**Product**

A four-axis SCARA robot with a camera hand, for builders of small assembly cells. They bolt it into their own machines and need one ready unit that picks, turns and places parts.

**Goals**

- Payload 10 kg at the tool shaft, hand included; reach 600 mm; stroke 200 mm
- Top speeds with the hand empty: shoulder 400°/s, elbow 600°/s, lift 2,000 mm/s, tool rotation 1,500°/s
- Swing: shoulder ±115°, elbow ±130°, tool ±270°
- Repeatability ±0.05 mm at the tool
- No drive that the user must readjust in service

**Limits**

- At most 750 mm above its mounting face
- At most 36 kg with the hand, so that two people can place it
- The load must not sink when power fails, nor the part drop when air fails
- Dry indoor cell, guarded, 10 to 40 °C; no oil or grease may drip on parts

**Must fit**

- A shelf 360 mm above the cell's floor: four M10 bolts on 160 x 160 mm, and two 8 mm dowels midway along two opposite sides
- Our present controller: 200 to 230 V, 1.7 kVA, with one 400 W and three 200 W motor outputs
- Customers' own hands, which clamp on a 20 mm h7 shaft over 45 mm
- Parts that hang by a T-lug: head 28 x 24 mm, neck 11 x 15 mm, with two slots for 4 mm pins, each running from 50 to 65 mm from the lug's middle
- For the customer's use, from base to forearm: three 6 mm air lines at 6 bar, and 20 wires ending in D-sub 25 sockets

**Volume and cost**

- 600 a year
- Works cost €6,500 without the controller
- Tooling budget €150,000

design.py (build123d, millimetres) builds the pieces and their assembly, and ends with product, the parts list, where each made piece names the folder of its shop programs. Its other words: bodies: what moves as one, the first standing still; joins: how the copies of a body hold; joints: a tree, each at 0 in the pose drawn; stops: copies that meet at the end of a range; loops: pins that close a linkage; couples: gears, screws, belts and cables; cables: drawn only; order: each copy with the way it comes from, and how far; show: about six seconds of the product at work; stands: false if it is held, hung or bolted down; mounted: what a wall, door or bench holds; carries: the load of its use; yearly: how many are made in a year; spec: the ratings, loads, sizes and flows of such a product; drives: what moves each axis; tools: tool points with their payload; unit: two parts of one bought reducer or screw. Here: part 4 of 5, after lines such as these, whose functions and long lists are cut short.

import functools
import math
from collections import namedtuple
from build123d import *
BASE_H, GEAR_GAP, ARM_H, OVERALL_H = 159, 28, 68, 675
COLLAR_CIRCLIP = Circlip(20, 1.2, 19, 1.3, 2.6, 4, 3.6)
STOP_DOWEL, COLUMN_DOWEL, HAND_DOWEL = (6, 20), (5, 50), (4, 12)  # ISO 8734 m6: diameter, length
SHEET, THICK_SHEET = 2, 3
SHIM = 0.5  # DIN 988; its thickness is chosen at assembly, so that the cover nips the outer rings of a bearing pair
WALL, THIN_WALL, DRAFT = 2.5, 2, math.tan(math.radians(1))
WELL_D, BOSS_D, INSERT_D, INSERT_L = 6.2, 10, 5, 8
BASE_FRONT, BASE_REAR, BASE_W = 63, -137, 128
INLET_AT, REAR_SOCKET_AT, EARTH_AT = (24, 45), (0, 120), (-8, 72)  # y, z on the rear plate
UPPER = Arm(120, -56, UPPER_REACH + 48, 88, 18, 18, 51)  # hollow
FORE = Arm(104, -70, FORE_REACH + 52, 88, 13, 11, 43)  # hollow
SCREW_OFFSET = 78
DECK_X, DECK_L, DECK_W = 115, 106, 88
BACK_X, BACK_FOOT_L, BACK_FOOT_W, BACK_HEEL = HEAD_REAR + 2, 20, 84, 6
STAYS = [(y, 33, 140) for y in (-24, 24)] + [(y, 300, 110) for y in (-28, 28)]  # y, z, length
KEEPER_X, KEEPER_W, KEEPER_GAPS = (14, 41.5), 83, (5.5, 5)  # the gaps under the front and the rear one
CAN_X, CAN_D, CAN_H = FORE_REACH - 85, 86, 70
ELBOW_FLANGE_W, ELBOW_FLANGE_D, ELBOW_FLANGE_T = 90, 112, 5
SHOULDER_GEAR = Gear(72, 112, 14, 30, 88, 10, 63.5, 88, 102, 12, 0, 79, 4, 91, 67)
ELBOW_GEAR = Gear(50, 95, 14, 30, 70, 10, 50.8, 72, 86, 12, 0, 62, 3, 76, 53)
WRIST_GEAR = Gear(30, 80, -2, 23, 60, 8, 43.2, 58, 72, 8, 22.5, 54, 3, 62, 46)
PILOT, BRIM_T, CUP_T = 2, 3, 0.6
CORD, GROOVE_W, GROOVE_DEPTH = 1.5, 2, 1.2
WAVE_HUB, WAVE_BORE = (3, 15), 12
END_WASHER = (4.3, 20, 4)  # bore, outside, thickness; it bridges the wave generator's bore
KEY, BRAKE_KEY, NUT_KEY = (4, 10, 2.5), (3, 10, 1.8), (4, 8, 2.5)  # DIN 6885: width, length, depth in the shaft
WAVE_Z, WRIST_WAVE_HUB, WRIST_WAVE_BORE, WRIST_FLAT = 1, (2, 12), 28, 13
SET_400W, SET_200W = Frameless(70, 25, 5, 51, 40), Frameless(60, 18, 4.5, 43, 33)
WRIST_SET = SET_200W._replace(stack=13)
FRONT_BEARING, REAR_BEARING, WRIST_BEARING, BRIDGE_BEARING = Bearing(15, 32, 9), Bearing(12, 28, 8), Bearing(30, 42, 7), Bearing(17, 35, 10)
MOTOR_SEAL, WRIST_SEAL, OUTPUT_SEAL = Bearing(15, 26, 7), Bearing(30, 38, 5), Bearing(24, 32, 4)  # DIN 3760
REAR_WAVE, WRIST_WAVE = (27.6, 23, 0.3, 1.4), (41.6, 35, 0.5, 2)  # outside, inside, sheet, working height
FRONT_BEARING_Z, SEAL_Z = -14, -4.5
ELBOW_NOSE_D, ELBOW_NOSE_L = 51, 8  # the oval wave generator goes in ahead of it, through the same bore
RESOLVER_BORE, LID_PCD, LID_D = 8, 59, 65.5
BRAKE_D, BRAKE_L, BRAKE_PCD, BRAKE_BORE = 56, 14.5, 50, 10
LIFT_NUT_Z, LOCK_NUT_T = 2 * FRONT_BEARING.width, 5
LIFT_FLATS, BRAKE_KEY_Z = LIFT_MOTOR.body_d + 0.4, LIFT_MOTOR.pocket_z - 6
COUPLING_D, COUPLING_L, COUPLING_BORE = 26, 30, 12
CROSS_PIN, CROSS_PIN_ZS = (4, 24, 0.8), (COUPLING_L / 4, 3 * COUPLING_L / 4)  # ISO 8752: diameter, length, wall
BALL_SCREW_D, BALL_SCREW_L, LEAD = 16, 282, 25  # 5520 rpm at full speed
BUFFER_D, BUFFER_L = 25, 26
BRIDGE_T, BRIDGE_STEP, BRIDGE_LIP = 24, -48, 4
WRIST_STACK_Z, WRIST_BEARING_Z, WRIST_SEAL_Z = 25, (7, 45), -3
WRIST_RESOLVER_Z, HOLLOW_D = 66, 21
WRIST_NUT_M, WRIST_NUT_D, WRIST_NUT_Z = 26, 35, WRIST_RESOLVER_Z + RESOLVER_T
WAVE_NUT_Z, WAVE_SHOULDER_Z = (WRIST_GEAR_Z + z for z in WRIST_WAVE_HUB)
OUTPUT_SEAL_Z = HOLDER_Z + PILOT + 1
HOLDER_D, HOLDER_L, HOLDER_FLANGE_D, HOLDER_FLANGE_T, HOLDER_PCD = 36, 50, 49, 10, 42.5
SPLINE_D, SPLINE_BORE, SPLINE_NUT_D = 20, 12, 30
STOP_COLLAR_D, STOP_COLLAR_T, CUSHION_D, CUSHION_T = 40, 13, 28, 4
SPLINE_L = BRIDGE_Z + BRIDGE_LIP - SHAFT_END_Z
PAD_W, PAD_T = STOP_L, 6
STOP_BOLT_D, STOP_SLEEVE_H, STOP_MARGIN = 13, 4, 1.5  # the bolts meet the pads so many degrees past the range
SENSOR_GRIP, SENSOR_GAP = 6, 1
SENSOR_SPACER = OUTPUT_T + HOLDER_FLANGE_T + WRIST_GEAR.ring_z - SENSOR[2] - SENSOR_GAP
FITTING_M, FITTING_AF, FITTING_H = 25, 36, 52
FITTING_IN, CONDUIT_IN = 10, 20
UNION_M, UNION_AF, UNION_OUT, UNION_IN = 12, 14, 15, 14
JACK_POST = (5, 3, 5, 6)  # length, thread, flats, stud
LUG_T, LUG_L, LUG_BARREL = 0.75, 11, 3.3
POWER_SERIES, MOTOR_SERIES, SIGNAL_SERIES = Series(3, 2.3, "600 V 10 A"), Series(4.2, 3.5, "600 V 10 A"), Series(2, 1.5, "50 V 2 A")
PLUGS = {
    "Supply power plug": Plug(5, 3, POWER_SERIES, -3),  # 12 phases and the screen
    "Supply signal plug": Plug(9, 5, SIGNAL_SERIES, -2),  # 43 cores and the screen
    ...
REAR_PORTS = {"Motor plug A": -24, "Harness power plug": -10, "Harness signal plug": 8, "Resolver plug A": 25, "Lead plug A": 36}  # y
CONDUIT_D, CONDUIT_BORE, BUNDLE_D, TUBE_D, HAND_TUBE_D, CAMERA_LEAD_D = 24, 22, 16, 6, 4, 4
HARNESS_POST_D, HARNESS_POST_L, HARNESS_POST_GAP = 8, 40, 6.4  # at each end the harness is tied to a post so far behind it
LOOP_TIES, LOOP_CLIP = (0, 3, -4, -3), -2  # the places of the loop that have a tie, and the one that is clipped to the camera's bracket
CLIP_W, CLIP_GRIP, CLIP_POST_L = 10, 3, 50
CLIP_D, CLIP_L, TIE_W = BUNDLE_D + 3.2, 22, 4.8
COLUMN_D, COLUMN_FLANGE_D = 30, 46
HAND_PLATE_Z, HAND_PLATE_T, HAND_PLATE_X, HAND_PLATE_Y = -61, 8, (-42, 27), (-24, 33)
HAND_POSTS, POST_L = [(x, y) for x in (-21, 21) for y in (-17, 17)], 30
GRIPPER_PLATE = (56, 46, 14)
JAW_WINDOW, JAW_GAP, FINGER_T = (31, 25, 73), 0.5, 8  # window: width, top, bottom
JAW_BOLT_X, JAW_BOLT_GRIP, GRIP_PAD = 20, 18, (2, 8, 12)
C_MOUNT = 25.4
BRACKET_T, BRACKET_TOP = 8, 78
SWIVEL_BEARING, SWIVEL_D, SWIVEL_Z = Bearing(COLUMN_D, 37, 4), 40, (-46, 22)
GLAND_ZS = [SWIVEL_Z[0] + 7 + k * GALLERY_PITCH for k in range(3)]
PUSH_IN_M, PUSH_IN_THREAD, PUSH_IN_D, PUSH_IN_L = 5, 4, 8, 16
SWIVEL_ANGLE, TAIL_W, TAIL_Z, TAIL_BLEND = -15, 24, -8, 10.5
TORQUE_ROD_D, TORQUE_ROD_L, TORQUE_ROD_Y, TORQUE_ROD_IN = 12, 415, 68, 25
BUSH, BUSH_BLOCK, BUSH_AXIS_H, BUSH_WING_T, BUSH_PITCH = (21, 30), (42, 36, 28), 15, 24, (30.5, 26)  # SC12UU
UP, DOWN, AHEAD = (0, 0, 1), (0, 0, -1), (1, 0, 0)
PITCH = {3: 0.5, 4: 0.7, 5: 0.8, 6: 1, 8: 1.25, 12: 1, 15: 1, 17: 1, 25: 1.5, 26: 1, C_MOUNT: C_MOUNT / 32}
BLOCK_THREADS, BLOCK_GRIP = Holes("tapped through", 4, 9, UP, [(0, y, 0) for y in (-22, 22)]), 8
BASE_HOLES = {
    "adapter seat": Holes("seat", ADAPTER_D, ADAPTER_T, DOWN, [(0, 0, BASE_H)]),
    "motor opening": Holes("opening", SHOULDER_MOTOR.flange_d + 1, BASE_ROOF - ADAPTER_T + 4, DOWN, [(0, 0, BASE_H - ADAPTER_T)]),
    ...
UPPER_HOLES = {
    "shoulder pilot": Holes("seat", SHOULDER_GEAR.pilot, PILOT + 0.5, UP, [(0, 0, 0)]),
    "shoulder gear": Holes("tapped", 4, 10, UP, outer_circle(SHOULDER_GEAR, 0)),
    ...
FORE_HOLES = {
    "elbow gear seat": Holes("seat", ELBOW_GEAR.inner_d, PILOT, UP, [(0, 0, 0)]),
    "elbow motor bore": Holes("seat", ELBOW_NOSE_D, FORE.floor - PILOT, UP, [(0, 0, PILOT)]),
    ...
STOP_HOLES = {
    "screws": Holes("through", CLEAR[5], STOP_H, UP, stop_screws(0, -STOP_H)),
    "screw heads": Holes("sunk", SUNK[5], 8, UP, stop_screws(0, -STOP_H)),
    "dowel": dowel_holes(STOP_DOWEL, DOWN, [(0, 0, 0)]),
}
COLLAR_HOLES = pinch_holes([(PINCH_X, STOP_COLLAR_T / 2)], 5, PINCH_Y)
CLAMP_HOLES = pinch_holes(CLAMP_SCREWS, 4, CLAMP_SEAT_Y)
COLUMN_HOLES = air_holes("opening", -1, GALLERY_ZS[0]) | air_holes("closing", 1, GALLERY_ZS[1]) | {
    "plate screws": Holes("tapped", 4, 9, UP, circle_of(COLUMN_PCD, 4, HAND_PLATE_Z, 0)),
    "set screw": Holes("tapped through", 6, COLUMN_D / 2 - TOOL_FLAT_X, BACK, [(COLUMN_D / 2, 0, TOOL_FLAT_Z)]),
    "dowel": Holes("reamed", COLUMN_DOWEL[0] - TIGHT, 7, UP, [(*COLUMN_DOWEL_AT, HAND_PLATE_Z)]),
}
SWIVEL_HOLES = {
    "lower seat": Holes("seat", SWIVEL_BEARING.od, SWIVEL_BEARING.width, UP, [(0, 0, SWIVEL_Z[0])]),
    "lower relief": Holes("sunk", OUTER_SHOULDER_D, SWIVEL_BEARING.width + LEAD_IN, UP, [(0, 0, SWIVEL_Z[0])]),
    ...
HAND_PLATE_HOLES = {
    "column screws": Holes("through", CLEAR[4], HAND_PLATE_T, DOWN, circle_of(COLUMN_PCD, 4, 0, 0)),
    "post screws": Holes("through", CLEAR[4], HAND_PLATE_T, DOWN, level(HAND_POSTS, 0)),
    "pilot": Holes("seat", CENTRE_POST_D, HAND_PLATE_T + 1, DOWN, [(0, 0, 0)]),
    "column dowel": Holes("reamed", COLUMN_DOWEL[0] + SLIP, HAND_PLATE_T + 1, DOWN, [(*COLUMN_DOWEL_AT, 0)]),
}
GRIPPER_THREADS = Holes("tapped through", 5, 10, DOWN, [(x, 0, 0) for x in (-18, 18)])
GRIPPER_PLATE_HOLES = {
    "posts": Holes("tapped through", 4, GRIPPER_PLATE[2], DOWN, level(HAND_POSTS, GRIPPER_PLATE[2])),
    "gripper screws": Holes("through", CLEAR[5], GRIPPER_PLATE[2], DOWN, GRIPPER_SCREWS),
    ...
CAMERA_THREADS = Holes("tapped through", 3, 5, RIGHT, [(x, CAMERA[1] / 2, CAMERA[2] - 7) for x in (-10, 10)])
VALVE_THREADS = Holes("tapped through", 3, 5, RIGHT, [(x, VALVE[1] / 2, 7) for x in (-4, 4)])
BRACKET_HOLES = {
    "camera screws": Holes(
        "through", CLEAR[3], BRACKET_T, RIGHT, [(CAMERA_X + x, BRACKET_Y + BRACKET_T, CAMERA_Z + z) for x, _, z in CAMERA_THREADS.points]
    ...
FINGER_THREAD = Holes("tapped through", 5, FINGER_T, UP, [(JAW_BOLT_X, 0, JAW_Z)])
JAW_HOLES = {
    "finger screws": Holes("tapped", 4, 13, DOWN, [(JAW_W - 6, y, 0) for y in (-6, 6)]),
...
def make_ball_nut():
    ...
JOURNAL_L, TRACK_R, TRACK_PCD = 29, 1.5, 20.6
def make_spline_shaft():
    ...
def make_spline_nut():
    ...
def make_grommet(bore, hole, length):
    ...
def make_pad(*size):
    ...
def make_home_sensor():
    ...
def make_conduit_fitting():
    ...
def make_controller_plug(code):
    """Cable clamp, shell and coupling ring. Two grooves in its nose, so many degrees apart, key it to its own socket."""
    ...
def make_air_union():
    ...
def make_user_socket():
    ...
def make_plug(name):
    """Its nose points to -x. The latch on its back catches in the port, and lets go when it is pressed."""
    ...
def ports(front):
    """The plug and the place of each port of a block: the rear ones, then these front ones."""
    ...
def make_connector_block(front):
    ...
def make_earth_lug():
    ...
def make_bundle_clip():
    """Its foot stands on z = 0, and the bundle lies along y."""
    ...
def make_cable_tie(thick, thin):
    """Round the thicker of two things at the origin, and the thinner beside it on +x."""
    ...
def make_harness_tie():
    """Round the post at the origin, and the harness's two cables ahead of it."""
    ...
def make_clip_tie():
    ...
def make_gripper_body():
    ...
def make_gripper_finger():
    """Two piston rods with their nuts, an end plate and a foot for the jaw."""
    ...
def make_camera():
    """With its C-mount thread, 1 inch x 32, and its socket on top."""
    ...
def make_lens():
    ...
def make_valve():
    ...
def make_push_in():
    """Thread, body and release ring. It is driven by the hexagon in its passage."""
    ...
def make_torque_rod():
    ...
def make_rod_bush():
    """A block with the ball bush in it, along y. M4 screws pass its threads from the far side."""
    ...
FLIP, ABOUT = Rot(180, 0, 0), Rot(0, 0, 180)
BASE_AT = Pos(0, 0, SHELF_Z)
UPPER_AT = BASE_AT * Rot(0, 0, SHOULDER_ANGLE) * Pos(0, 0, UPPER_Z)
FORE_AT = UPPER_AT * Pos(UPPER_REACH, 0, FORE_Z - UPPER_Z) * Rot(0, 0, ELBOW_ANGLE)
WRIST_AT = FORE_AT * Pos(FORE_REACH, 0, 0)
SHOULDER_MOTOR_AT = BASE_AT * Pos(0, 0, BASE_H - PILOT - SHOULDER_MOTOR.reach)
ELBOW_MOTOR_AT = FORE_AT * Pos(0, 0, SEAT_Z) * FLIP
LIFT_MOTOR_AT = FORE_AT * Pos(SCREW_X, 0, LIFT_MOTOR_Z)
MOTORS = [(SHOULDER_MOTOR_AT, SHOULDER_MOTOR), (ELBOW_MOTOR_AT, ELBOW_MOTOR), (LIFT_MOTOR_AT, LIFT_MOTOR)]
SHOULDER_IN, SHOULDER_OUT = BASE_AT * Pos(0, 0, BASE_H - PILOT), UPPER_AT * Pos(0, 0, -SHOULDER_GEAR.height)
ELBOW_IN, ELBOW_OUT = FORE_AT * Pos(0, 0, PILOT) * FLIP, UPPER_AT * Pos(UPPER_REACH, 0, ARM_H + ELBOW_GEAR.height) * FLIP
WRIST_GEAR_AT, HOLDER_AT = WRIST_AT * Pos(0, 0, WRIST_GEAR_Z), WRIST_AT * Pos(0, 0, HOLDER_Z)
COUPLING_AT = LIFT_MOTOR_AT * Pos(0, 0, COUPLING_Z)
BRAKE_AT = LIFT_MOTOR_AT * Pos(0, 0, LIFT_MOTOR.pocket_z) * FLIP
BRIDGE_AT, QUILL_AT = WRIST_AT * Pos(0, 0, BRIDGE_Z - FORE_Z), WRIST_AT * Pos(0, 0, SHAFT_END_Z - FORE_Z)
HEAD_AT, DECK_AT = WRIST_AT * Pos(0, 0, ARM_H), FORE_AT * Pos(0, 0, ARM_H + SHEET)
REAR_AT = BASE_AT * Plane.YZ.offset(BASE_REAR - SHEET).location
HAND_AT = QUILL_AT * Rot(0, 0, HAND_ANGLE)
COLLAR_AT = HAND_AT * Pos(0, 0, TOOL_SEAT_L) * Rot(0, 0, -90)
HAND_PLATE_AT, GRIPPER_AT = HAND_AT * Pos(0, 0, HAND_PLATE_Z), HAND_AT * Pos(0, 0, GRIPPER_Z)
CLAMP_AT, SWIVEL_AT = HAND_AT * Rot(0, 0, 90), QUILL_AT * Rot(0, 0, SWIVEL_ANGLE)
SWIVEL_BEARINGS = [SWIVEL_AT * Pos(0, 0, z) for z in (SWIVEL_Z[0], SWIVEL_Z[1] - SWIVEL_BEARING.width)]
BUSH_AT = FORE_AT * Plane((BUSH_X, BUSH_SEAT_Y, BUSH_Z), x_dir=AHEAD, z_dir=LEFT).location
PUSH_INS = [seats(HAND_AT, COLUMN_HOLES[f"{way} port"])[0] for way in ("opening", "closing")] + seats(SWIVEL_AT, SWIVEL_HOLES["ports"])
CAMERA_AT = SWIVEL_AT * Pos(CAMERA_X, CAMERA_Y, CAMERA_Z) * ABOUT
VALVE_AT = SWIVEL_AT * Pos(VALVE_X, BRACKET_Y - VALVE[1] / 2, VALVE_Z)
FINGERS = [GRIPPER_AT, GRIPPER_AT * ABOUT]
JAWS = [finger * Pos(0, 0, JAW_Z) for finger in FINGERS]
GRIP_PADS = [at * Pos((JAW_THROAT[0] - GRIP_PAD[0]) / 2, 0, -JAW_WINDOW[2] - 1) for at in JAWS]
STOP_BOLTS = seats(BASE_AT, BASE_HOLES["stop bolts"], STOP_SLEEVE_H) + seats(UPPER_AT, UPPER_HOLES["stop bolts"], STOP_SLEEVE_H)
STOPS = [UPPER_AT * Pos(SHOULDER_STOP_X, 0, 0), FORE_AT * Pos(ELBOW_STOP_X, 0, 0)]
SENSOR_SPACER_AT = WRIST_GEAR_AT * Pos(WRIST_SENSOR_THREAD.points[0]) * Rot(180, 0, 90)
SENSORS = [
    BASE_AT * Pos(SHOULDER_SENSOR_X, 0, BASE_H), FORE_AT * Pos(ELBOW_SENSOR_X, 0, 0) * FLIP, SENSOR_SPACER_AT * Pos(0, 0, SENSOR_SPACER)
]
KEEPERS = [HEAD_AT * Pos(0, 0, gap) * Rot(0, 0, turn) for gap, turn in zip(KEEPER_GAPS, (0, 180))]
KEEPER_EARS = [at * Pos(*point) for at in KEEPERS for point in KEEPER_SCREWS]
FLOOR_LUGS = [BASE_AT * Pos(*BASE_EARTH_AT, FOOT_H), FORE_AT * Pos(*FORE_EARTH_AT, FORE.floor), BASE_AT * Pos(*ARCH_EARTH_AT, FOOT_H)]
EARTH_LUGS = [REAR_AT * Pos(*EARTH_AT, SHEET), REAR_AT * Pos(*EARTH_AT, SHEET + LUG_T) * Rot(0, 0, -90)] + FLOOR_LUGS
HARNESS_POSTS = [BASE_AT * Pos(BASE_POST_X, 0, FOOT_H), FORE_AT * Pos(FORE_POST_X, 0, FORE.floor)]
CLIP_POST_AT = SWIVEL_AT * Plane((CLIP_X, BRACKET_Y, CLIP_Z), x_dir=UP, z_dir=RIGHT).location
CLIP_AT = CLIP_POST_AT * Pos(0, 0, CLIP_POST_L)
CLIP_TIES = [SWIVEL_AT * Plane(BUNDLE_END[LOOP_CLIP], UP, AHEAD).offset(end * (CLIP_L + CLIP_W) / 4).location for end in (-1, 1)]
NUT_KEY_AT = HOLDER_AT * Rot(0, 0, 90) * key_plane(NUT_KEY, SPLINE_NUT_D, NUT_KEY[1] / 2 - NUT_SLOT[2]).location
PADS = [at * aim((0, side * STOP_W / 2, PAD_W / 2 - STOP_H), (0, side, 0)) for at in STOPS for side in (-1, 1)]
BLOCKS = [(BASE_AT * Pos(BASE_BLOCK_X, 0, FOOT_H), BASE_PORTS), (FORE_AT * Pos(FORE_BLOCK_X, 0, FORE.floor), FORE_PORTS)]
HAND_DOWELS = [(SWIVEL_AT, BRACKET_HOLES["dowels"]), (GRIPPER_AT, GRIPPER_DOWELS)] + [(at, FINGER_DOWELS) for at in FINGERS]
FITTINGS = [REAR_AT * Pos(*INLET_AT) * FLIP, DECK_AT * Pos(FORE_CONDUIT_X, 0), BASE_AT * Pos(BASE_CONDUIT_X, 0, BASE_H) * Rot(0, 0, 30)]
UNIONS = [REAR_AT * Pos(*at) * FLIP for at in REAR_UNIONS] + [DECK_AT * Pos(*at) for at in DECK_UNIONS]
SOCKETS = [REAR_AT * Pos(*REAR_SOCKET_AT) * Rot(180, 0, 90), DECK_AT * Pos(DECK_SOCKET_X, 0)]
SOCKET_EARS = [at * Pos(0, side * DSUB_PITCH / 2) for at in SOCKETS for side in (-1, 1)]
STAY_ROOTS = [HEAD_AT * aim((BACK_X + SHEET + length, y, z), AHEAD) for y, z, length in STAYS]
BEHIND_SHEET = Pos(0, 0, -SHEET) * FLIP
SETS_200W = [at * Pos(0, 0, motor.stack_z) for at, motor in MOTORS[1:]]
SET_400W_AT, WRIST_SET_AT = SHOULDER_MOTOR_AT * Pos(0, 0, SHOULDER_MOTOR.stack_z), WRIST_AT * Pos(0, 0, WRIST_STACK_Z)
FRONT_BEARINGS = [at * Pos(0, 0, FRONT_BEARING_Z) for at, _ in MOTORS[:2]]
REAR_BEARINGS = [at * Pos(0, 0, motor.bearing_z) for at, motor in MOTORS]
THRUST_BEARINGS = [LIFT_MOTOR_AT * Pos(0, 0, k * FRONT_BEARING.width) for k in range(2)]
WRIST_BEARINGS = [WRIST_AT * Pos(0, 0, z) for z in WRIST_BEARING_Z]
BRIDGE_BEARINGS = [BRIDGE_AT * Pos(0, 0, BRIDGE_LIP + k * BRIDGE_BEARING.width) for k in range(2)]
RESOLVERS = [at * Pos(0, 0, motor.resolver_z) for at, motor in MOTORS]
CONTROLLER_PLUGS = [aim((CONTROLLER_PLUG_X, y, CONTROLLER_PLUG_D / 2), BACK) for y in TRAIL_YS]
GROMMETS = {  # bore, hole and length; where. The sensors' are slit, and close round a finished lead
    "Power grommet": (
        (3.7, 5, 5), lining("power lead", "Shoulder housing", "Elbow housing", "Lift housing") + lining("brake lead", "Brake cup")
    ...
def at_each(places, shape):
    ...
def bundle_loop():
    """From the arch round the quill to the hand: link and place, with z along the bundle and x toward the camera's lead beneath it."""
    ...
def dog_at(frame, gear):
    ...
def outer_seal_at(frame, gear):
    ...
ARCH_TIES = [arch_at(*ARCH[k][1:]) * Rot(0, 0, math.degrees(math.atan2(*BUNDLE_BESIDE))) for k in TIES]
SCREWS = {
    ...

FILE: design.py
    "Collar screw": ("ISO4762 M5x16", seats(COLLAR_AT, COLLAR_HOLES["pinch shanks"])),
    "Stop block screw": (
        "ISO4762 M5x30", [seat for at in STOPS for seat in seats(at, STOP_HOLES["screws"], -STOP_HOLES["screw heads"].depth)]
    ),
    "Base stop bolt": ("ISO4762 M8x20", STOP_BOLTS[:2]),
    "Arm stop bolt": ("ISO4762 M8x20", STOP_BOLTS[2:]),
    "Lifting bolt": ("ISO4762 M8x16", seats(BASE_AT, BASE_HOLES["lifting bolts"])),
    "Sensor screw": ("ISO7380 M3x12", [at * Pos(0, 0, SENSOR_GRIP) for at in SENSORS[:2]]),
    "Wrist sensor screw": ("ISO7380 M3x20", [SENSORS[2] * Pos(0, 0, SENSOR_GRIP)]),
    "Block screw": ("ISO4762 M4x16", [seat for at, _ in BLOCKS for seat in seats(at, BLOCK_THREADS, BLOCK_GRIP)]),
    "Front plate screw": ("ISO7380 M4x10", seats(BASE_AT, BASE_HOLES["front plate"], SHEET)),
    "Rear plate screw": ("ISO7380 M4x10", seats(BASE_AT, BASE_HOLES["rear plate"], SHEET)),
    "Earth screw": ("ISO7380 M4x10", [REAR_AT * Pos(*EARTH_AT) * FLIP]),
    "Earth stud": ("ISO4762 M4x16", [at * Pos(0, 0, -BLOCK_GRIP) * FLIP for at in FLOOR_LUGS]),
    "Keeper screw": ("ISO4762 M4x16", [at * Pos(0, 0, THICK_SHEET) for at in KEEPER_EARS]),
    "Deck screw": ("ISO7380 M4x10", seats(FORE_AT, FORE_HOLES["deck and back plate"], SHEET)),
    "Stay screw": ("ISO7380 M4x10", [HEAD_AT * aim((BACK_X, y, z), AHEAD) for y, z, _ in STAYS]),
    "End cap screw": (
        "ISO4762 M3x8",
        [
            seat
            for at, holes in ((UPPER_AT, UPPER_HOLES), (FORE_AT, FORE_HOLES))
            for end in ("front cap", "rear cap") for seat in seats(at, holes[end], THIN_WALL)
        ]
    ),
    "Can screw": ("ISO4762 M3x8", seats(FORE_AT, FORE_HOLES["can screws"], THIN_WALL)),
    "Elbow cap screw": ("ISO7380 M3x12", seats(FORE_AT, FORE_HOLES["elbow cap"], ELBOW_FLANGE_T)),
    "Column clamp screw": ("ISO4762 M4x16", seats(CLAMP_AT, CLAMP_HOLES["pinch shanks"])),
    "Column set screw": ("ISO4026 M6x6", seats(HAND_AT, COLUMN_HOLES["set screw"])),
    "Clip screw": ("ISO7380 M4x10", [CLIP_AT * Pos(0, 0, CLIP_GRIP)]),
    "Hand plate screw": ("ISO4762 M4x16", seats(HAND_AT, COLUMN_HOLES["plate screws"], HAND_PLATE_T)),
    "Swivel screw": ("ISO4762 M4x35", seats(SWIVEL_AT, BRACKET_HOLES["edge screws"], TAIL_W)),
    "Bush screw": ("ISO4762 M4x30", seats(FORE_AT, FORE_HOLES["bush screws"], BUSH_WING_T)),
    "Post screw": ("ISO4762 M4x16", seats(HAND_PLATE_AT, HAND_PLATE_HOLES["post screws"])),
    "Gripper screw": ("ISO4762 M5x20", seats(GRIPPER_AT, GRIPPER_PLATE_HOLES["screw heads"], -GRIPPER_PLATE_HOLES["screw heads"].depth)),
    "Jaw screw": ("ISO4762 M4x20", [seat for at in JAWS for seat in seats(at, JAW_HOLES["finger screws"], FINGER_T)]),
    "Jaw bolt": ("ISO4762 M5x25", [seats(at, FINGER_THREAD, JAW_BOLT_GRIP)[0] for at in FINGERS]),
    "Bracket screw": ("ISO4762 M3x12", seats(CAMERA_AT, CAMERA_THREADS, BRACKET_T) + seats(VALVE_AT, VALVE_THREADS, BRACKET_T)),
}


def screws(name):
    return at_each(SCREWS[name][1], make_screw(SCREWS[name][0]))


def grommets(name):
    size, where = GROMMETS[name]
    return at_each([seat for _, seat in where], make_grommet(*size))


def plugs(name):
    return at_each([at * place for at, front in BLOCKS for plug, place in ports(front) if plug == name], make_plug(name))


def dowels(dowel, rows):
    """Pressed to the bottom of these rows of holes."""
    return at_each([seat for at, holes in rows for seat in seats(at, holes, dowel[1] - holes.depth)], make_dowel(dowel))


if __name__ == "__main__":
    assembly = Compound(children=[
        BASE_AT * make_base(),  # Base-1
        BASE_AT * Plane.YZ.offset(BASE_FRONT).location * make_front_plate(),  # Front plate-1
        REAR_AT * make_rear_plate(),  # Rear plate-1
        UPPER_AT * make_upper_arm(),  # Upper arm-1
        *at_each([UPPER_AT * Pos(UPPER.end, 0), UPPER_AT * Pos(UPPER.start, 0) * ABOUT], make_upper_arm_cap()),  # Upper arm cap
        FORE_AT * make_forearm(),  # Forearm-1
        *at_each([FORE_AT * Pos(FORE.end, 0), FORE_AT * Pos(FORE.start, 0) * ABOUT], make_forearm_cap()),  # Forearm cap
        HEAD_AT * make_head_cover(),  # Head cover-1
        HEAD_AT * Pos(BACK_X, 0) * make_back_plate(),  # Back plate-1
        *at_each(STAY_ROOTS, make_ring(4, INSERT_D, INSERT_L, -INSERT_L)),  # Cover insert
        *at_each(STAY_ROOTS[:2], make_standoff(STAYS[0][2])),  # Lower stay
        *at_each(STAY_ROOTS[2:], make_standoff(STAYS[2][2])),  # Upper stay
        *at_each(KEEPERS, make_cover_keeper()),  # Cover keeper
        *at_each(KEEPER_EARS[:2], make_ring(4.3, 8, KEEPER_GAPS[0], -KEEPER_GAPS[0])),  # Front keeper spacer
        *at_each(KEEPER_EARS[2:], make_ring(4.3, 8, KEEPER_GAPS[1], -KEEPER_GAPS[1])),  # Rear keeper spacer
        FORE_AT * Pos(CAN_X, 0) * make_motor_can(),  # Motor can-1
        FORE_AT * Pos(0, 0, ARM_H) * make_elbow_cap(),  # Elbow cap-1
        FORE_AT * Pos(DECK_X, 0, ARM_H) * make_deck_plate(),  # Deck plate-1

        SHOULDER_MOTOR_AT * make_shoulder_adapter(),  # Shoulder adapter-1
        SHOULDER_MOTOR_AT * make_shoulder_housing(),  # Shoulder housing-1
        SHOULDER_MOTOR_AT * make_shoulder_shaft(),  # Shoulder shaft-1
        SET_400W_AT * make_stator(SET_400W),  # Stator 400 W-1
        SET_400W_AT * make_windings(SET_400W),  # Windings 400 W-1
        SET_400W_AT * make_rotor(SET_400W),  # Rotor 400 W-1
        SHOULDER_IN * make_circular_spline(SHOULDER_GEAR),  # Shoulder circular spline-1
        SHOULDER_IN * make_roller_inner_ring(SHOULDER_GEAR),  # Shoulder bearing inner ring-1
        SHOULDER_OUT * make_roller_outer_ring(SHOULDER_GEAR),  # Shoulder bearing outer ring-1
        SHOULDER_OUT * make_flexspline(SHOULDER_GEAR),  # Shoulder flexspline-1
        SHOULDER_IN * make_wave_generator(SHOULDER_GEAR),  # Shoulder wave generator-1
        outer_seal_at(SHOULDER_OUT, SHOULDER_GEAR) * make_o_ring(SHOULDER_GEAR.outer_seal),  # Shoulder outer O-ring-1
        SHOULDER_IN * Pos(0, 0, GROOVE_DEPTH / 2) * make_o_ring(SHOULDER_GEAR.inner_seal),  # Shoulder inner O-ring-1

        ELBOW_MOTOR_AT * make_elbow_flange(),  # Elbow flange-1
        ELBOW_MOTOR_AT * make_elbow_housing(),  # Elbow housing-1
        ELBOW_MOTOR_AT * make_elbow_shaft(),  # Elbow shaft-1
        ELBOW_IN * make_circular_spline(ELBOW_GEAR),  # Elbow circular spline-1
        ELBOW_IN * make_roller_inner_ring(ELBOW_GEAR),  # Elbow bearing inner ring-1
        ELBOW_OUT * make_roller_outer_ring(ELBOW_GEAR),  # Elbow bearing outer ring-1
        ELBOW_OUT * make_flexspline(ELBOW_GEAR),  # Elbow flexspline-1
        ELBOW_IN * make_wave_generator(ELBOW_GEAR),  # Elbow wave generator-1
        outer_seal_at(ELBOW_OUT, ELBOW_GEAR) * make_o_ring(ELBOW_GEAR.outer_seal),  # Elbow outer O-ring-1
        ELBOW_IN * Pos(0, 0, GROOVE_DEPTH / 2) * make_o_ring(ELBOW_GEAR.inner_seal),  # Elbow inner O-ring-1
        ELBOW_MOTOR_AT * Pos(0, 0, ELBOW_NOSE_L / 2) * make_o_ring(ELBOW_NOSE_D - 2.5),  # Elbow nose O-ring-1

        *at_each(SETS_200W, make_stator(SET_200W)),  # Stator 200 W
        *at_each(SETS_200W, make_windings(SET_200W)),  # Windings 200 W
        *at_each(SETS_200W, make_rotor(SET_200W)),  # Rotor 200 W
        *at_each(FRONT_BEARINGS, make_inner_ring(FRONT_BEARING)),  # Front bearing inner ring
        *at_each(FRONT_BEARINGS, make_outer_ring(FRONT_BEARING)),  # Front bearing outer ring
        *at_each(REAR_BEARINGS, make_inner_ring(REAR_BEARING)),  # Rear bearing inner ring
        *at_each(REAR_BEARINGS, make_outer_ring(REAR_BEARING)),  # Rear bearing outer ring
        *at_each([at * Pos(0, 0, -REAR_WAVE[3]) for at in REAR_BEARINGS], make_wave_washer(*REAR_WAVE)),  # Wave washer
        *at_each([at * Pos(0, 0, REAR_BEARING.width / 2) for at in REAR_BEARINGS], make_o_ring(REAR_BEARING.od - 0.5)),  # Creep ring
        *at_each([at * Pos(0, 0, SEAL_Z) for at, _ in MOTORS[:2]], make_lip_seal(MOTOR_SEAL)),  # Motor seal
        *at_each([at * key_plane(KEY, WAVE_BORE, wave_key_z(motor)).location for at, motor in MOTORS[:2]], make_key(KEY)),  # Gear key
        *at_each([at * Pos(0, 0, motor.reach + WAVE_HUB[1]) for at, motor in MOTORS[:2]], make_ring(*END_WASHER)),  # Shaft end washer
        *at_each(RESOLVERS, make_resolver_stator()),  # Resolver stator
        *at_each(RESOLVERS, make_resolver_rotor(RESOLVER_BORE)),  # Resolver rotor
        *at_each(RESOLVERS, make_ring(4.3, 12, 1, -1)),  # Resolver washer
        *at_each([at * Pos(0, 0, motor.tail_z - SHEET) for at, motor in MOTORS], make_resolver_lid()),  # Resolver lid

        LIFT_MOTOR_AT * make_lift_housing(),  # Lift housing-1
        LIFT_MOTOR_AT * make_brake_cup(),  # Brake cup-1
        LIFT_MOTOR_AT * make_lift_bearing_holder(),  # Lift bearing holder-1
        LIFT_MOTOR_AT * Pos(0, 0, LIFT_NUT_Z) * make_lift_retainer(),  # Lift retainer-1
        LIFT_MOTOR_AT * make_lift_shaft(),  # Lift shaft-1
        *at_each(THRUST_BEARINGS, make_inner_ring(FRONT_BEARING)),  # Lift bearing inner ring
        *at_each(THRUST_BEARINGS, make_outer_ring(FRONT_BEARING)),  # Lift bearing outer ring
        THRUST_BEARINGS[0] * Pos(0, 0, -SHIM) * make_shim(FRONT_BEARING),  # Lift shim-1

        LIFT_MOTOR_AT * Pos(0, 0, LIFT_NUT_Z) * make_lock_nut(FRONT_BEARING.bore, 25),  # Lift lock nut-1
        BRAKE_AT * make_brake_body(),  # Brake body-1
        BRAKE_AT * make_brake_disc(),  # Brake disc-1
        LIFT_MOTOR_AT * key_plane(BRAKE_KEY, BRAKE_BORE, BRAKE_KEY_Z).location * make_key(BRAKE_KEY),  # Brake key-1
        COUPLING_AT * make_coupling(),  # Coupling-1
        *at_each(seats(COUPLING_AT, COUPLING_PIN_HOLES, (CROSS_PIN[1] - COUPLING_D) / 2), make_cross_pin()),  # Coupling pin
        COUPLING_AT * Pos(0, 0, COUPLING_L) * make_ball_screw(),  # Ball screw-1
        COUPLING_AT * Pos(0, 0, COUPLING_L) * make_ring(BALL_SCREW_D - 0.5, BUFFER_D, BUFFER_L),  # Lift buffer-1
        BRIDGE_AT * Pos(-SCREW_OFFSET, 0) * make_ball_nut(),  # Ball nut-1
        BRIDGE_AT * make_bridge(),  # Bridge-1
        BRIDGE_AT * Pos(0, 0, BRIDGE_T) * make_bridge_cover(),  # Bridge cover-1
        *at_each(BRIDGE_BEARINGS, make_inner_ring(BRIDGE_BEARING)),  # Bridge bearing inner ring
        *at_each(BRIDGE_BEARINGS, make_outer_ring(BRIDGE_BEARING)),  # Bridge bearing outer ring
        BRIDGE_BEARINGS[0] * Pos(0, 0, -SHIM) * make_shim(BRIDGE_BEARING),  # Bridge shim-1
        BRIDGE_AT * Pos(0, 0, BRIDGE_T) * make_lock_nut(BRIDGE_BEARING.bore, 28),  # Spline lock nut-1

        WRIST_AT * make_wrist_plate(),  # Wrist plate-1
        WRIST_AT * make_wrist_housing(),  # Wrist housing-1
        WRIST_AT * make_wrist_cap(),  # Wrist cap-1
        WRIST_AT * make_wrist_shaft(),  # Wrist shaft-1
        WRIST_SET_AT * make_stator(WRIST_SET),  # Stator 9000 rpm-1
        WRIST_SET_AT * make_windings(WRIST_SET),  # Windings 9000 rpm-1
        WRIST_SET_AT * make_rotor(WRIST_SET),  # Rotor 9000 rpm-1
        *at_each(WRIST_BEARINGS, make_inner_ring(WRIST_BEARING)),  # Hollow motor bearing inner ring
        *at_each(WRIST_BEARINGS, make_outer_ring(WRIST_BEARING)),  # Hollow motor bearing outer ring
        WRIST_BEARINGS[1] * Pos(0, 0, WRIST_BEARING.width) * make_wave_washer(*WRIST_WAVE),  # Wrist wave washer-1
        WRIST_BEARINGS[1] * Pos(0, 0, WRIST_BEARING.width / 2) * make_o_ring(WRIST_BEARING.od - 0.5),  # Wrist creep ring-1
        WRIST_AT * Pos(0, 0, WRIST_SEAL_Z + WRIST_SEAL.width) * FLIP * make_lip_seal(WRIST_SEAL),  # Wrist seal-1
        WRIST_AT * Pos(0, 0, WRIST_RESOLVER_Z) * make_resolver_stator(),  # Hollow resolver stator-1
        WRIST_AT * Pos(0, 0, WRIST_RESOLVER_Z) * make_resolver_rotor(WRIST_WAVE_BORE),  # Hollow resolver rotor-1
        WRIST_AT * Pos(0, 0, WRIST_NUT_Z) * make_lock_nut(WRIST_NUT_M, WRIST_NUT_D),  # Wrist lock nut-1
        WRIST_GEAR_AT * make_circular_spline(WRIST_GEAR),  # Wrist circular spline-1
        WRIST_GEAR_AT * make_roller_inner_ring(WRIST_GEAR),  # Wrist bearing inner ring-1
        WRIST_GEAR_AT * make_roller_outer_ring(WRIST_GEAR),  # Wrist bearing outer ring-1
        WRIST_GEAR_AT * make_flexspline(WRIST_GEAR),  # Wrist flexspline-1
        WRIST_GEAR_AT * make_wave_generator(WRIST_GEAR),  # Wrist wave generator-1
        WRIST_AT * Pos(0, 0, WAVE_NUT_Z) * FLIP * make_lock_nut(WRIST_NUT_M, WRIST_NUT_D),  # Wrist lock nut-2
        WRIST_AT * make_wrist_output(),  # Wrist output-1
        WRIST_AT * Pos(0, 0, OUTPUT_SEAL_Z) * make_lip_seal(OUTPUT_SEAL),  # Output seal-1
        WRIST_GEAR_AT * Pos(0, 0, GROOVE_DEPTH / 2) * make_o_ring(WRIST_GEAR.inner_seal),  # Wrist inner O-ring-1
        outer_seal_at(WRIST_GEAR_AT, WRIST_GEAR) * make_o_ring(WRIST_GEAR.outer_seal),  # Wrist outer O-ring-1
        HOLDER_AT * make_spline_nut_holder(),  # Spline nut holder-1
        HOLDER_AT * Pos(0, 0, PILOT) * make_spline_nut(),  # Spline nut-1
        NUT_KEY_AT * make_key(NUT_KEY, square=True),  # Spline nut key-1
        QUILL_AT * make_spline_shaft(),  # Spline shaft-1
        COLLAR_AT * make_stop_collar(),  # Stop collar-1
        COLLAR_AT * Pos(0, 0, -COLLAR_CIRCLIP.t) * make_circlip(COLLAR_CIRCLIP),  # Collar circlip-1
        COLLAR_AT * Pos(0, 0, STOP_COLLAR_T) * make_ring(SPLINE_D - 0.5, CUSHION_D, CUSHION_T),  # Collar buffer-1

        *at_each(STOPS, make_stop_block()),  # Stop block
        *at_each(PADS, make_pad(PAD_W, PAD_W, PAD_T)),  # Stop pad
        *dowels(STOP_DOWEL, [(at, STOP_HOLES["dowel"]) for at in STOPS]),  # Stop dowel
        *at_each(STOP_BOLTS, make_ring(8.4, STOP_BOLT_D, STOP_SLEEVE_H, -STOP_SLEEVE_H)),  # Stop sleeve
        *at_each(SENSORS, make_home_sensor()),  # Home sensor
        SENSOR_SPACER_AT * make_ring(3.2, 7, SENSOR_SPACER),  # Sensor spacer-1
        dog_at(SHOULDER_OUT, SHOULDER_GEAR) * make_shoulder_dog(),  # Shoulder dog-1
        dog_at(ELBOW_OUT, ELBOW_GEAR) * make_elbow_dog(),  # Elbow dog-1
        HOLDER_AT * Pos(0, 0, -HOLDER_FLANGE_T - THICK_SHEET) * make_wrist_dog(),  # Wrist dog-1
        BLOCKS[0][0] * make_connector_block(BLOCKS[0][1]),  # Base socket block-1
        BLOCKS[1][0] * make_connector_block(BLOCKS[1][1]),  # Forearm socket block-1
        *plugs("Supply power plug"),  # Supply power plug
        *plugs("Supply signal plug"),  # Supply signal plug
        *plugs("Harness power plug"),  # Harness power plug
        *plugs("Harness signal plug"),  # Harness signal plug
        *plugs("Motor plug A"),  # Motor plug A
        *plugs("Motor plug B"),  # Motor plug B
        *plugs("Motor plug C"),  # Motor plug C
        *plugs("Resolver plug A"),  # Resolver plug A
        *plugs("Resolver plug B"),  # Resolver plug B
        *plugs("Resolver plug C"),  # Resolver plug C
        *plugs("Lead plug A"),  # Lead plug A
        *plugs("Lead plug B"),  # Lead plug B
        *plugs("Lead plug C"),  # Lead plug C
        CONTROLLER_PLUGS[0] * make_controller_plug(100),  # Supply plug-1
        CONTROLLER_PLUGS[1] * make_controller_plug(150),  # Hand plug-1
        *grommets("Power grommet"),  # Power grommet
        *grommets("Long power grommet"),  # Long power grommet
        *grommets("Signal grommet"),  # Signal grommet
        *grommets("Long signal grommet"),  # Long signal grommet
        *grommets("Sensor grommet"),  # Sensor grommet
        *grommets("Base grommet"),  # Base grommet
        *at_each(ARCH_TIES, make_cable_tie(CONDUIT_D, BUNDLE_D)),  # Cable tie
        *at_each(HARNESS_POSTS, make_standoff(HARNESS_POST_L)),  # Harness post
        *at_each([at * Pos(0, 0, HARNESS_POST_L - 4) for at in HARNESS_POSTS], make_harness_tie()),  # Harness tie
        CLIP_POST_AT * make_standoff(CLIP_POST_L),  # Clip post-1
        CLIP_AT * make_bundle_clip(),  # Bundle clip-1
        *at_each(CLIP_TIES, make_clip_tie()),  # Clip tie
        *at_each([bundle_loop()[k][1] for k in LOOP_TIES], make_cable_tie(BUNDLE_D, CAMERA_LEAD_D)),  # Bundle tie
        *at_each(FITTINGS, make_conduit_fitting()),  # Conduit fitting
        *at_each([at * BEHIND_SHEET for at in FITTINGS[:2]], make_hex_nut(FITTING_M, 30, 3.5)),  # Fitting nut
        *at_each(UNIONS, make_air_union()),  # Air union
        *at_each([at * BEHIND_SHEET for at in UNIONS], make_hex_nut(UNION_M, 15, 2.5)),  # Union nut
        *at_each(SOCKETS, make_user_socket()),  # User socket
        *at_each([at * Pos(0, 0, 1) for at in SOCKET_EARS], make_standoff(*JACK_POST)),  # Jack post
        *at_each([at * BEHIND_SHEET for at in SOCKET_EARS], make_hex_nut(3, 5.5, 2.4)),  # Socket nut
        *at_each(EARTH_LUGS, make_earth_lug()),  # Earth lug
        *at_each([at * Pos(0, 0, LUG_T) for at in EARTH_LUGS[1:]], make_hex_nut(4, 7, 3.2)),  # Earth nut

        HAND_AT * make_hand_column(),  # Hand column-1
        CLAMP_AT * make_column_clamp(),  # Column clamp-1
        SWIVEL_AT * make_swivel(),  # Swivel-1
        *at_each(SWIVEL_BEARINGS, make_inner_ring(SWIVEL_BEARING)),  # Swivel bearing inner ring
        *at_each(SWIVEL_BEARINGS, make_outer_ring(SWIVEL_BEARING)),  # Swivel bearing outer ring
        *at_each([SWIVEL_AT * Pos(0, 0, z) for z in GLAND_ZS], make_o_ring(COLUMN_D)),  # Swivel O-ring
        *at_each(PUSH_INS, make_push_in()),  # Push-in fitting
        seats(SWIVEL_AT, SWIVEL_HOLES["rod"], -TORQUE_ROD_IN)[0] * make_torque_rod(),  # Torque rod-1
        BUSH_AT * make_rod_bush(),  # Rod bush-1
        HAND_PLATE_AT * make_hand_plate(),  # Hand plate-1
        *dowels(COLUMN_DOWEL, [(HAND_AT, COLUMN_HOLES["dowel"])]),  # Column dowel
        *dowels(HAND_DOWEL, HAND_DOWELS),  # Hand dowel
        GRIPPER_AT * Pos(0, 0, GRIPPER_PLATE[2]) * make_centre_post(),  # Centre post-1
        *at_each([GRIPPER_AT * Pos(x, y, GRIPPER_PLATE[2]) for x, y in HAND_POSTS], make_standoff(POST_L)),  # Hand post
        GRIPPER_AT * make_gripper_plate(),  # Gripper plate-1
        GRIPPER_AT * make_gripper_body(),  # Gripper body-1
        *at_each(FINGERS, make_gripper_finger()),  # Gripper finger
        *at_each(JAWS, make_jaw()),  # Jaw
        *at_each(GRIP_PADS, make_pad(*GRIP_PAD)),  # Grip pad
        *at_each([seats(at, JAW_HOLES["guide pin"], -JAW_HOLES["guide pin"].depth)[0] for at in JAWS], make_grooved_pin()),  # Guide pin
        SWIVEL_AT * make_camera_bracket(),  # Camera bracket-1
        CAMERA_AT * make_camera(),  # Camera-1
        CAMERA_AT * make_lens(),  # Lens-1
        VALVE_AT * make_valve(),  # Gripper valve-1

        *screws("Shoulder ring screw"),  # Shoulder ring screw
        *screws("Shoulder dog screw"),  # Shoulder dog screw
        *screws("Shoulder spline screw"),  # Shoulder spline screw
        *screws("Shoulder motor screw"),  # Shoulder motor screw
        *screws("Adapter screw"),  # Adapter screw
        *screws("Elbow ring screw"),  # Elbow ring screw
        *screws("Elbow spline screw"),  # Elbow spline screw
        *screws("Elbow motor screw"),  # Elbow motor screw
        *screws("Lift motor screw"),  # Lift motor screw
        *screws("Shaft end screw"),  # Shaft end screw
        *screws("Resolver screw"),  # Resolver screw
        *screws("Lid screw"),  # Lid screw
        *screws("Brake screw"),  # Brake screw
        *screws("Brake cup screw"),  # Brake cup screw
        *screws("Retainer screw"),  # Retainer screw
        *screws("Coupling screw"),  # Coupling screw
        *screws("Ball nut screw"),  # Ball nut screw
        *screws("Bridge cover screw"),  # Bridge cover screw
        *screws("Wrist ring screw"),  # Wrist ring screw
        *screws("Wrist cap screw"),  # Wrist cap screw
        *screws("Output screw"),  # Output screw
        *screws("Oil plug"),  # Oil plug
        *screws("Holder screw"),  # Holder screw
        *screws("Wrist dog screw"),  # Wrist dog screw
        *screws("Key screw"),  # Key screw
        *screws("Collar screw"),  # Collar screw
        *screws("Stop block screw"),  # Stop block screw
        *screws("Base stop bolt"),  # Base stop bolt
        *screws("Arm stop bolt"),  # Arm stop bolt
        *screws("Lifting bolt"),  # Lifting bolt
        *screws("Sensor screw"),  # Sensor screw
        *screws("Wrist sensor screw"),  # Wrist sensor screw
        *screws("Block screw"),  # Block screw
        *screws("Front plate screw"),  # Front plate screw
        *screws("Rear plate screw"),  # Rear plate screw
        *screws("Earth screw"),  # Earth screw
        *screws("Earth stud"),  # Earth stud
        *screws("Keeper screw"),  # Keeper screw
        *screws("Deck screw"),  # Deck screw
        *screws("Stay screw"),  # Stay screw
        *screws("End cap screw"),  # End cap screw
        *screws("Can screw"),  # Can screw
        *screws("Elbow cap screw"),  # Elbow cap screw
        *screws("Column clamp screw"),  # Column clamp screw
        *screws("Column set screw"),  # Column set screw
        *screws("Clip screw"),  # Clip screw
        *screws("Hand plate screw"),  # Hand plate screw
        *screws("Swivel screw"),  # Swivel screw
        *screws("Bush screw"),  # Bush screw
        *screws("Post screw"),  # Post screw
        *screws("Gripper screw"),  # Gripper screw
        *screws("Jaw screw"),  # Jaw screw
        *screws("Jaw bolt"),  # Jaw bolt
        *screws("Bracket screw"),  # Bracket screw
    ])


# ======== Pieces ========

EXTRUSION, ALUMINIUM, STEEL, SHEET_STEEL = "aluminium 6063-T6", "aluminium 6061-T6", "steel C45", "steel DC01"
GREY_PAINT, GREY_PLASTIC, BLACK_ALUMINIUM = "#b4b7bc paint", "#b9bcc2 plastic", "black anodised"


def thread(male, d, start, end):
    return {"male": male, "d": d, "pitch": PITCH[d], "from": [0, 0, start], "to": [0, 0, end]}


def tapped(*rows):
    return [
        {
            "male": False, "d": holes.d, "pitch": PITCH[holes.d], "from": list(point),
            "to": list(Vector(point) + Vector(holes.along) * holes.depth)
        }
        for holes in rows for point in holes.points
    ]


def made(material, finish, *names):
    return {name: {"folder": name.lower().replace(" ", "_"), "material": material, "finish": finish} for name in names}


def bought(name, material, finish, grams, threads=None):
    return {"bought": name, "material": material, "finish": finish, "grams": grams} | ({"threads": threads} if threads else {})


def bearing(name, sold_as, grams=None):
    return {
        f"{name} {ring} ring": bought(sold_as, "bearing steel", "steel", round(share * grams)) if grams else {"bought": sold_as}
        for ring, share in (("inner", 0.3), ("outer", 0.7))
    }


def reducer(joint, gear, sold_as, grams):
    parts = {
        "circular spline": "blackened steel", "bearing inner ring": "blackened steel", "bearing outer ring": "blackened steel",
        "flexspline": "blackened steel", "wave generator": "steel"
    }
    threads = {"circular spline": tapped(spline_threads(gear))}
    if gear is WRIST_GEAR:
        threads["bearing outer ring"] = tapped(WRIST_SENSOR_THREAD)
    return {
        f"{joint} {part}": bought(sold_as, "alloy steel", finish, mass, threads.get(part))
        for (part, finish), mass in zip(parts.items(), grams)
    }


def frameless(rating, sold_as, grams):
    parts = (
        ("Stator", "laminated silicon steel", "steel"), ("Windings", "copper, potted", "copper"),
        ("Rotor", "steel ring with neodymium magnets", "nickel")
    )
    return {f"{part} {rating}": bought(sold_as, material, finish, mass) for (part, material, finish), mass in zip(parts, grams)}


def standoff(length, m=4, flats=7, stud=INSERT_L):
    sold_as = f"male-female hexagon standoff M{m} x {length} + {stud}, {flats} across flats, steel"
    threads = [thread(True, m, 0, -stud), thread(False, m, length, max(length - 10, 1))]
    return bought(sold_as, "steel", "zinc steel", round(0.0068 * flats**2 * length, 1), threads)


def hose_tie(round_what, grams):
    sold_as = f"nylon hose tie, {TIE_W} wide, drawn tight round {round_what}"
    return bought(sold_as, "pa66", "natural white nylon", grams) | {"flexible": True}


def lock_nut(bore, grams):
    return bought(f"bearing lock nut DIN 981 M{bore}x1", "steel", "blackened steel", grams, [thread(False, bore, 0, LOCK_NUT_T)])


def circlip(size, grams):
    sold_as = f"shaft circlip DIN 471 {size.shaft} x {size.t}, groove {size.groove} x {size.slot}"
    return bought(sold_as, "spring steel", "blackened spring steel", grams) | {"flexible": True}


def latching_plug(plug):
    ways, (pitch, _, rating) = plug.columns * plug.rows, plug.series
    sold_as = f"coded lead connector, latching plug with crimp contacts, {ways} ways at {pitch} mm, {rating}"
    return bought(sold_as, "pa66", "white plastic", round(0.3 + 0.022 * ways * pitch**2, 1))


def dowel_pin(d, length):
    return bought(f"hardened dowel pin ISO 8734 {d} m6 x {length}, steel", "steel", "steel", round(0.0061 * d**2 * length, 1))


RESOLVER, HOLLOW_RESOLVER = (f"frameless reluctance resolver 52 x 7, bore {bore}, 7 V 10 kHz" for bore in (RESOLVER_BORE, WRIST_WAVE_BORE))
BRAKE = "flat spring-applied servo brake 1.3 N m, 24 V 7 W, bore 10, 56 x 14.5"
BALL_SCREW = f"ball screw and nut {BALL_SCREW_D} x {LEAD}, thread {BALL_SCREW_L} long, 6.2 kN"
BALL_SPLINE = "ball spline 20, hollow shaft and nut, 85 N m"
AIR_GRIPPER = "wide parallel air gripper, double cylinder, synchronised, bore 14, 30 stroke, 6 bar"
SERVO_SOCKETS = f"coded lead connector, wired socket block, power ways {POWER_SERIES.rating}, signal ways {SIGNAL_SERIES.rating}"

PIECES = {
    **made(EXTRUSION, GREY_PAINT, "Base", "Upper arm", "Forearm"),
    **made("ABS", GREY_PLASTIC, "Upper arm cap", "Forearm cap", "Head cover", "Motor can"),
    **made(SHEET_STEEL, GREY_PAINT, "Front plate", "Rear plate", "Deck plate", "Back plate"),
    **made(SHEET_STEEL, "zinc steel", "Resolver lid", "Bridge cover", "Cover keeper"),
    **made(SHEET_STEEL, "blackened steel", "Shoulder dog", "Elbow dog", "Wrist dog"),
    **made(ALUMINIUM, BLACK_ALUMINIUM, "Elbow cap", "Shoulder housing", "Elbow housing", "Lift housing", "Brake cup", "Wrist housing"),
    **made(
        ALUMINIUM, "anodised aluminium", "Wrist cap", "Lift retainer", "Bridge",
        "Hand column", "Centre post", "Hand plate", "Gripper plate", "Camera bracket"
    ),
    **made(
        STEEL, "blackened steel", "Shoulder adapter", "Elbow flange",
        "Lift bearing holder", "Wrist plate", "Wrist output", "Spline nut holder"
    ),
    **made(STEEL, "zinc steel", "Stop block", "Stop collar"),
    **made(STEEL, "steel", "Shoulder shaft", "Elbow shaft", "Lift shaft", "Wrist shaft"),
    **made("phenolic laminate", "#7a1f1c plastic", "Jaw"),
    **made(ALUMINIUM, "anodised aluminium", "Swivel", "Column clamp"),
    **reducer("Shoulder", SHOULDER_GEAR, "strain wave reducer, hat unit 25, 72 to 1, 63 N m", (215, 346, 339, 140, 190)),
    **reducer("Elbow", ELBOW_GEAR, "strain wave reducer, hat unit 20, 50 to 1, 25 N m", (134, 210, 299, 112, 115)),
    **reducer("Wrist", WRIST_GEAR, "strain wave reducer, hollow hat unit 17, 30 to 1, 8.8 N m, sealed for oil", (76, 112, 333, 69, 41)),
    **frameless("400 W", "frameless servo motor 70 x 25, bore 40, 1.25 N m, 200 V 400 W, with thermistor", (271, 90, 148)),
    **frameless("200 W", "frameless servo motor 60 x 18, bore 33, 0.64 N m, 200 V 200 W, with thermistor", (152, 54, 83)),
    **frameless("9000 rpm", "frameless servo motor 60 x 13, bore 33, 0.42 N m, 200 V 200 W, to 9000 rpm, with thermistor", (110, 45, 64)),
    **bearing("Front bearing", "BEARING 6002"),
    **bearing("Rear bearing", "BEARING 6001"),
    **bearing("Lift bearing", "angular contact ball bearing 7002, 15 x 32 x 9", 32),  # a matched pair, back to back
    **bearing("Bridge bearing", "angular contact ball bearing 7003, 17 x 35 x 10", 42),  # likewise
    **bearing("Hollow motor bearing", "thin section bearing 30 x 42 x 7, radial, 2.9 kN", 26),
    **bearing("Swivel bearing", "thin section bearing 30 x 37 x 4, radial, 1.1 kN", 8),
    "Resolver stator": bought(RESOLVER, "laminated silicon steel", "copper", 48),
    "Resolver rotor": bought(RESOLVER, "laminated silicon steel", "steel", 50),
    "Hollow resolver stator": bought(HOLLOW_RESOLVER, "laminated silicon steel", "copper", 48),
    "Hollow resolver rotor": bought(HOLLOW_RESOLVER, "laminated silicon steel", "steel", 21),
    "Brake body": bought(BRAKE, "mild steel S235", "zinc steel", 175),
    "Brake disc": bought(BRAKE, "steel hub, disc with linings", "black linings", 18),
    "Coupling": bought("rigid clamp coupling 12 x 12, 26 x 30", "steel", "steel", 92, tapped(COUPLING_THREADS)),
    "Ball screw": bought(BALL_SCREW, "bearing steel", "bright steel", 420),
    "Ball nut": bought(BALL_SCREW, "bearing steel", "grey steel", 228),
    "Spline shaft": bought(
        BALL_SPLINE, "bearing steel", "bright steel", 748,
        [thread(True, BRIDGE_BEARING.bore, SPLINE_L + JOURNAL_L, SPLINE_L + 2 * BRIDGE_BEARING.width - 1)]
    ),
    "Spline nut": bought(BALL_SPLINE, "bearing steel", "grey steel", 145),
    "Lift lock nut": lock_nut(FRONT_BEARING.bore, 10),
    "Spline lock nut": lock_nut(BRIDGE_BEARING.bore, 13),
    "Wrist lock nut": bought(
        f"slotted ring nut M{WRIST_NUT_M}x1, {WRIST_NUT_D} x {LOCK_NUT_T}", "steel", "blackened steel", 13,
        [thread(False, WRIST_NUT_M, 0, LOCK_NUT_T)]
    ),
    "Collar circlip": circlip(COLLAR_CIRCLIP, 1.3),
    "Coupling pin": bought("slotted spring pin ISO 8752 4 x 24, heavy duty, 11.24 kN", "spring steel", "blackened spring steel", 1.4),
    "Stop dowel": dowel_pin(*STOP_DOWEL),
    "Column dowel": dowel_pin(*COLUMN_DOWEL),
    "Hand dowel": dowel_pin(*HAND_DOWEL),
    "Lift buffer": bought(f"urethane buffer sleeve 15.5 x {BUFFER_D} x {BUFFER_L}, Shore A 90", "polyurethane rubber", "yellow rubber", 10),
    "Collar buffer": bought("urethane buffer washer 19.5 x 28 x 4, Shore A 90", "polyurethane rubber", "black rubber", 1.5),
    "Wave washer": bought(
        "wave spring washer for bearing 6001, 27.6 x 23 x 0.3, 40 N", "spring steel", "blackened steel", 0.43
    ) | {"flexible": True},
    "Wrist wave washer": bought(
        "wave spring washer for a 42 mm bearing seat, 41.6 x 35 x 0.5, 75 N", "spring steel", "blackened steel", 1.56
    ) | {"flexible": True},
    "Motor seal": bought("rotary shaft seal 15 x 26 x 7, type A, nbr", "rubber NBR", "black rubber", 5.5),
    # These two lips run at up to 13.8 and 11 m/s, of the 25 that they allow.
    "Wrist seal": bought("rotary shaft seal 30 x 38 x 5, type A, fkm with a ptfe-faced lip", "rubber FKM", "brown rubber", 5),
    "Output seal": bought("rotary shaft seal 24 x 32 x 4, type A, fkm with a ptfe-faced lip", "rubber FKM", "brown rubber", 3),
    "Shoulder outer O-ring": {"bought": f"ORING {SHOULDER_GEAR.outer_seal}x{CORD}"},
    "Shoulder inner O-ring": {"bought": f"ORING {SHOULDER_GEAR.inner_seal}x{CORD}"},
    "Elbow outer O-ring": {"bought": f"ORING {ELBOW_GEAR.outer_seal}x{CORD}"},
    "Elbow inner O-ring": {"bought": f"ORING {ELBOW_GEAR.inner_seal}x{CORD}"},
    "Elbow nose O-ring": {"bought": f"ORING {ELBOW_NOSE_D - 2.5}x{CORD}"},
    "Wrist outer O-ring": {"bought": f"ORING {WRIST_GEAR.outer_seal}x{CORD}"},
    "Wrist inner O-ring": {"bought": f"ORING {WRIST_GEAR.inner_seal}x{CORD}"},
    "Creep ring": {"bought": f"ORING {REAR_BEARING.od - 0.5}x{CORD}"},
    "Wrist creep ring": {"bought": f"ORING {WRIST_BEARING.od - 0.5}x{CORD}"},
    "Swivel O-ring": {"bought": f"ORING {COLUMN_D}x{CORD}"},  # greased; they rub at 0.45 m/s at most
    "Gear key": bought("parallel key DIN6885 A 4 x 4 x 10, steel C45", STEEL, "steel", 1.15),
    "Brake key": bought("parallel key DIN6885 A 3 x 3 x 10, steel C45", STEEL, "steel", 0.66),
    "Shaft end washer": bought("thick washer M4, {} x {} x {}, steel C45".format(*END_WASHER), STEEL, "zinc steel", 9.4),
    "Resolver washer": bought("large washer M4, 4.3 x 12 x 1, steel", "steel", "zinc steel", 0.8),
    "Spline nut key": bought("square-ended parallel key DIN6885 B 4 x 4 x 8, steel C45", STEEL, "steel", 1),
    "Lift shim": bought("shim ring 22 x 32 x 0.5, steel, DIN 988", "steel strip, cold rolled", "steel", 1.65),
    "Bridge shim": bought("shim ring 25 x 35 x 0.5, steel, DIN 988", "steel strip, cold rolled", "steel", 1.85),

    "Front keeper spacer": bought(f"round spacer M4 x {KEEPER_GAPS[0]}, bore 4.3, outside 8, steel", "steel", "zinc steel", 1.5),
    "Rear keeper spacer": bought(f"round spacer M4 x {KEEPER_GAPS[1]}, bore 4.3, outside 8, steel", "steel", "zinc steel", 1.4),
    "Sensor spacer": bought(f"round spacer M3 x {SENSOR_SPACER}, bore 3.2, outside 7, steel", "steel", "blackened steel", 2.4),
    "Cover insert": {"bought": "INSERT M4x8"},
    "Lower stay": standoff(STAYS[0][2]),
    "Upper stay": standoff(STAYS[2][2]),
    "Harness post": standoff(HARNESS_POST_L),
    "Jack post": standoff(*JACK_POST),
    "Hand post": standoff(POST_L),
    "Clip post": standoff(CLIP_POST_L),
    "Torque rod": bought(f"hardened linear shaft {TORQUE_ROD_D} h6 x {TORQUE_ROD_L}", "hardened shaft steel", "bright steel", 368),
    "Rod bush": bought("housed linear ball bush 12, block 42 x 36 x 28, 410 N", "aluminium", "aluminium", 102),
    "Push-in fitting": bought(
        "round push-in fitting M5 for 4 mm tube, with hexagon socket and sealing ring, 10 bar",
        "brass", "nickel", 4, [thread(True, PUSH_IN_M, 0, -PUSH_IN_THREAD)]
    ),
    "Stop pad": bought(f"urethane buffer pad {PAD_W} x {PAD_W} x {PAD_T}, Shore A 95", "polyurethane rubber", "black rubber", 1.8),
    "Stop sleeve": bought(f"round spacer M8 x {STOP_SLEEVE_H}, bore 8.4, outside {STOP_BOLT_D}, steel", "steel", "zinc steel", 2.4),
    # The pads only centre the lug's neck. Its 102 N of side load go into the throat's flanks, or against the 200 N of both fingers.
    "Grip pad": bought("nitrile gripper pad {} x {} x {}, Shore A 60".format(*GRIP_PAD), "rubber NBR", "black rubber", 0.7),
    "Home sensor": bought("flat inductive proximity sensor 20 x 8 x 8, range 2.5 mm, 24 V 10 mA", "PBT", "black plastic", 3),
    "Base socket block": bought(SERVO_SOCKETS, "pa66", "white plastic", 36, tapped(BLOCK_THREADS)),
    "Forearm socket block": bought(SERVO_SOCKETS, "pa66", "white plastic", 36, tapped(BLOCK_THREADS)),
    **{name: latching_plug(plug) for name, plug in PLUGS.items()},
    "Supply plug": bought("keyed multipole power and signal plug for the controller, 250 V 16 A", "pa66", "black plastic", 70),
    "Hand plug": bought("keyed multipole plug for the controller's vision and output port, 30 V 2 A", "pa66", "black plastic", 55),
    **{
        name: bought(
            f"rubber sleeve grommet {bore} x {hole + 0.2:g} x {length}", "rubber NBR", "black rubber", (hole**2 - bore**2) * length / 1000
        )
        for name, ((bore, hole, length), _) in GROMMETS.items()
    },
    "Cable tie": hose_tie("conduit and bundle", 1),
    "Harness tie": hose_tie("the harness and its post", 0.5),
    "Bundle clip": bought("conduit cradle 16 mm for an M4 screw and two ties", "pa66", "natural white nylon", 2.3),
    "Clip tie": hose_tie("the bundle and its cradle", 0.5),
    "Bundle tie": hose_tie("the bundle and the camera's lead", 0.6),
    "Conduit fitting": bought(
        f"straight conduit connector M25x1.5 for smooth flexible conduit, {CONDUIT_BORE} inside, {CONDUIT_D} outside",
        "pa66", "black plastic", 35, [thread(True, FITTING_M, 0, -FITTING_IN)]
    ),
    "Fitting nut": bought("hex lock nut M25x1.5, 30 across flats, 3.5 high", "brass", "nickel", 8.5, [thread(False, FITTING_M, 0, 3.5)]),
    "Air union": bought(
        "push-in bulkhead union M12x1 for 6 mm tube, 10 bar", "aluminium", BLACK_ALUMINIUM, 7, [thread(True, UNION_M, 0, -UNION_IN)]
    ),
    "Union nut": bought("hex lock nut M12x1, 15 across flats, 2.5 high", "brass", "nickel", 1.7, [thread(False, UNION_M, 0, 2.5)]),
    "User socket": bought("D-sub 25 panel socket with crimp contacts, 30 V 1.5 A", "steel shell, PBT insert", "nickel", 14),
    "Socket nut": {"bought": "ISO4032 M3"},
    "Earth nut": {"bought": "ISO4032 M4"},
    "Earth lug": bought("bare crimp ring terminal M4, 0.5-1.5 mm2", "copper, tinned", "tin", 0.56),
    "Gripper body": bought(AIR_GRIPPER, "aluminium", "anodised aluminium", 320, tapped(GRIPPER_THREADS)),
    "Gripper finger": bought(AIR_GRIPPER, "aluminium with steel rods", "aluminium", 130, tapped(FINGER_THREAD)),
    "Guide pin": bought("half-length grooved pin 4 x 24, steel, ISO 8741", "steel", "steel", 2.4),
    "Camera": bought(
        "machine vision camera 29 x 29 x 42, C-mount, 24 V 3 W", "aluminium",
        BLACK_ALUMINIUM, 70, tapped(CAMERA_THREADS) + [thread(False, C_MOUNT, 0, 6)]
    ),
    "Lens": bought("C-mount lens 16 mm", "aluminium and glass", BLACK_ALUMINIUM, 70, [thread(True, C_MOUNT, 0, 4)]),
    "Gripper valve": bought(
        "miniature 5/2 solenoid valve, spring return, 24 V 1 W, 7 bar", "aluminium", "black plastic", 14, tapped(VALVE_THREADS)
    ),
    **{name: {"bought": standard} for name, (standard, _) in SCREWS.items()},
}


def one(*names, n=1):
    return [f"{name}-{n}" for name in names]


def some(name, first, last):
    return [f"{name}-{n}" for n in range(first, last + 1)]


def every(*names):
    return [copy for name in names for copy in some(name, 1, len(SCREWS[name][1]))]


def plug_copies(n, row):
    """The plugs in this row of ports of the first or the second block."""
    return one(*row, n=n if row is REAR_PORTS else 1)


def resolver_rotor(n):
    return one("Resolver rotor", "Resolver washer", "Resolver screw", n=n)


def geared_rotor(joint, n):
    shared = one("Front bearing inner ring", "Rear bearing inner ring", "Gear key", "Shaft end washer", "Shaft end screw", n=n)
    return one(f"{joint} shaft", f"{joint} wave generator") + shared + resolver_rotor(n)


def finger_with_jaw(n):
    pairs = some("Jaw screw", 2 * n - 1, 2 * n) + some("Hand dowel", 2 * n + 3, 2 * n + 4)
    return one("Gripper finger", "Jaw", "Guide pin", "Jaw bolt", "Grip pad", n=n) + pairs


KEEPER_SPACERS = some("Front keeper spacer", 1, 2) + some("Rear keeper spacer", 1, 2)
BODIES = {
    "base": one("Base"),
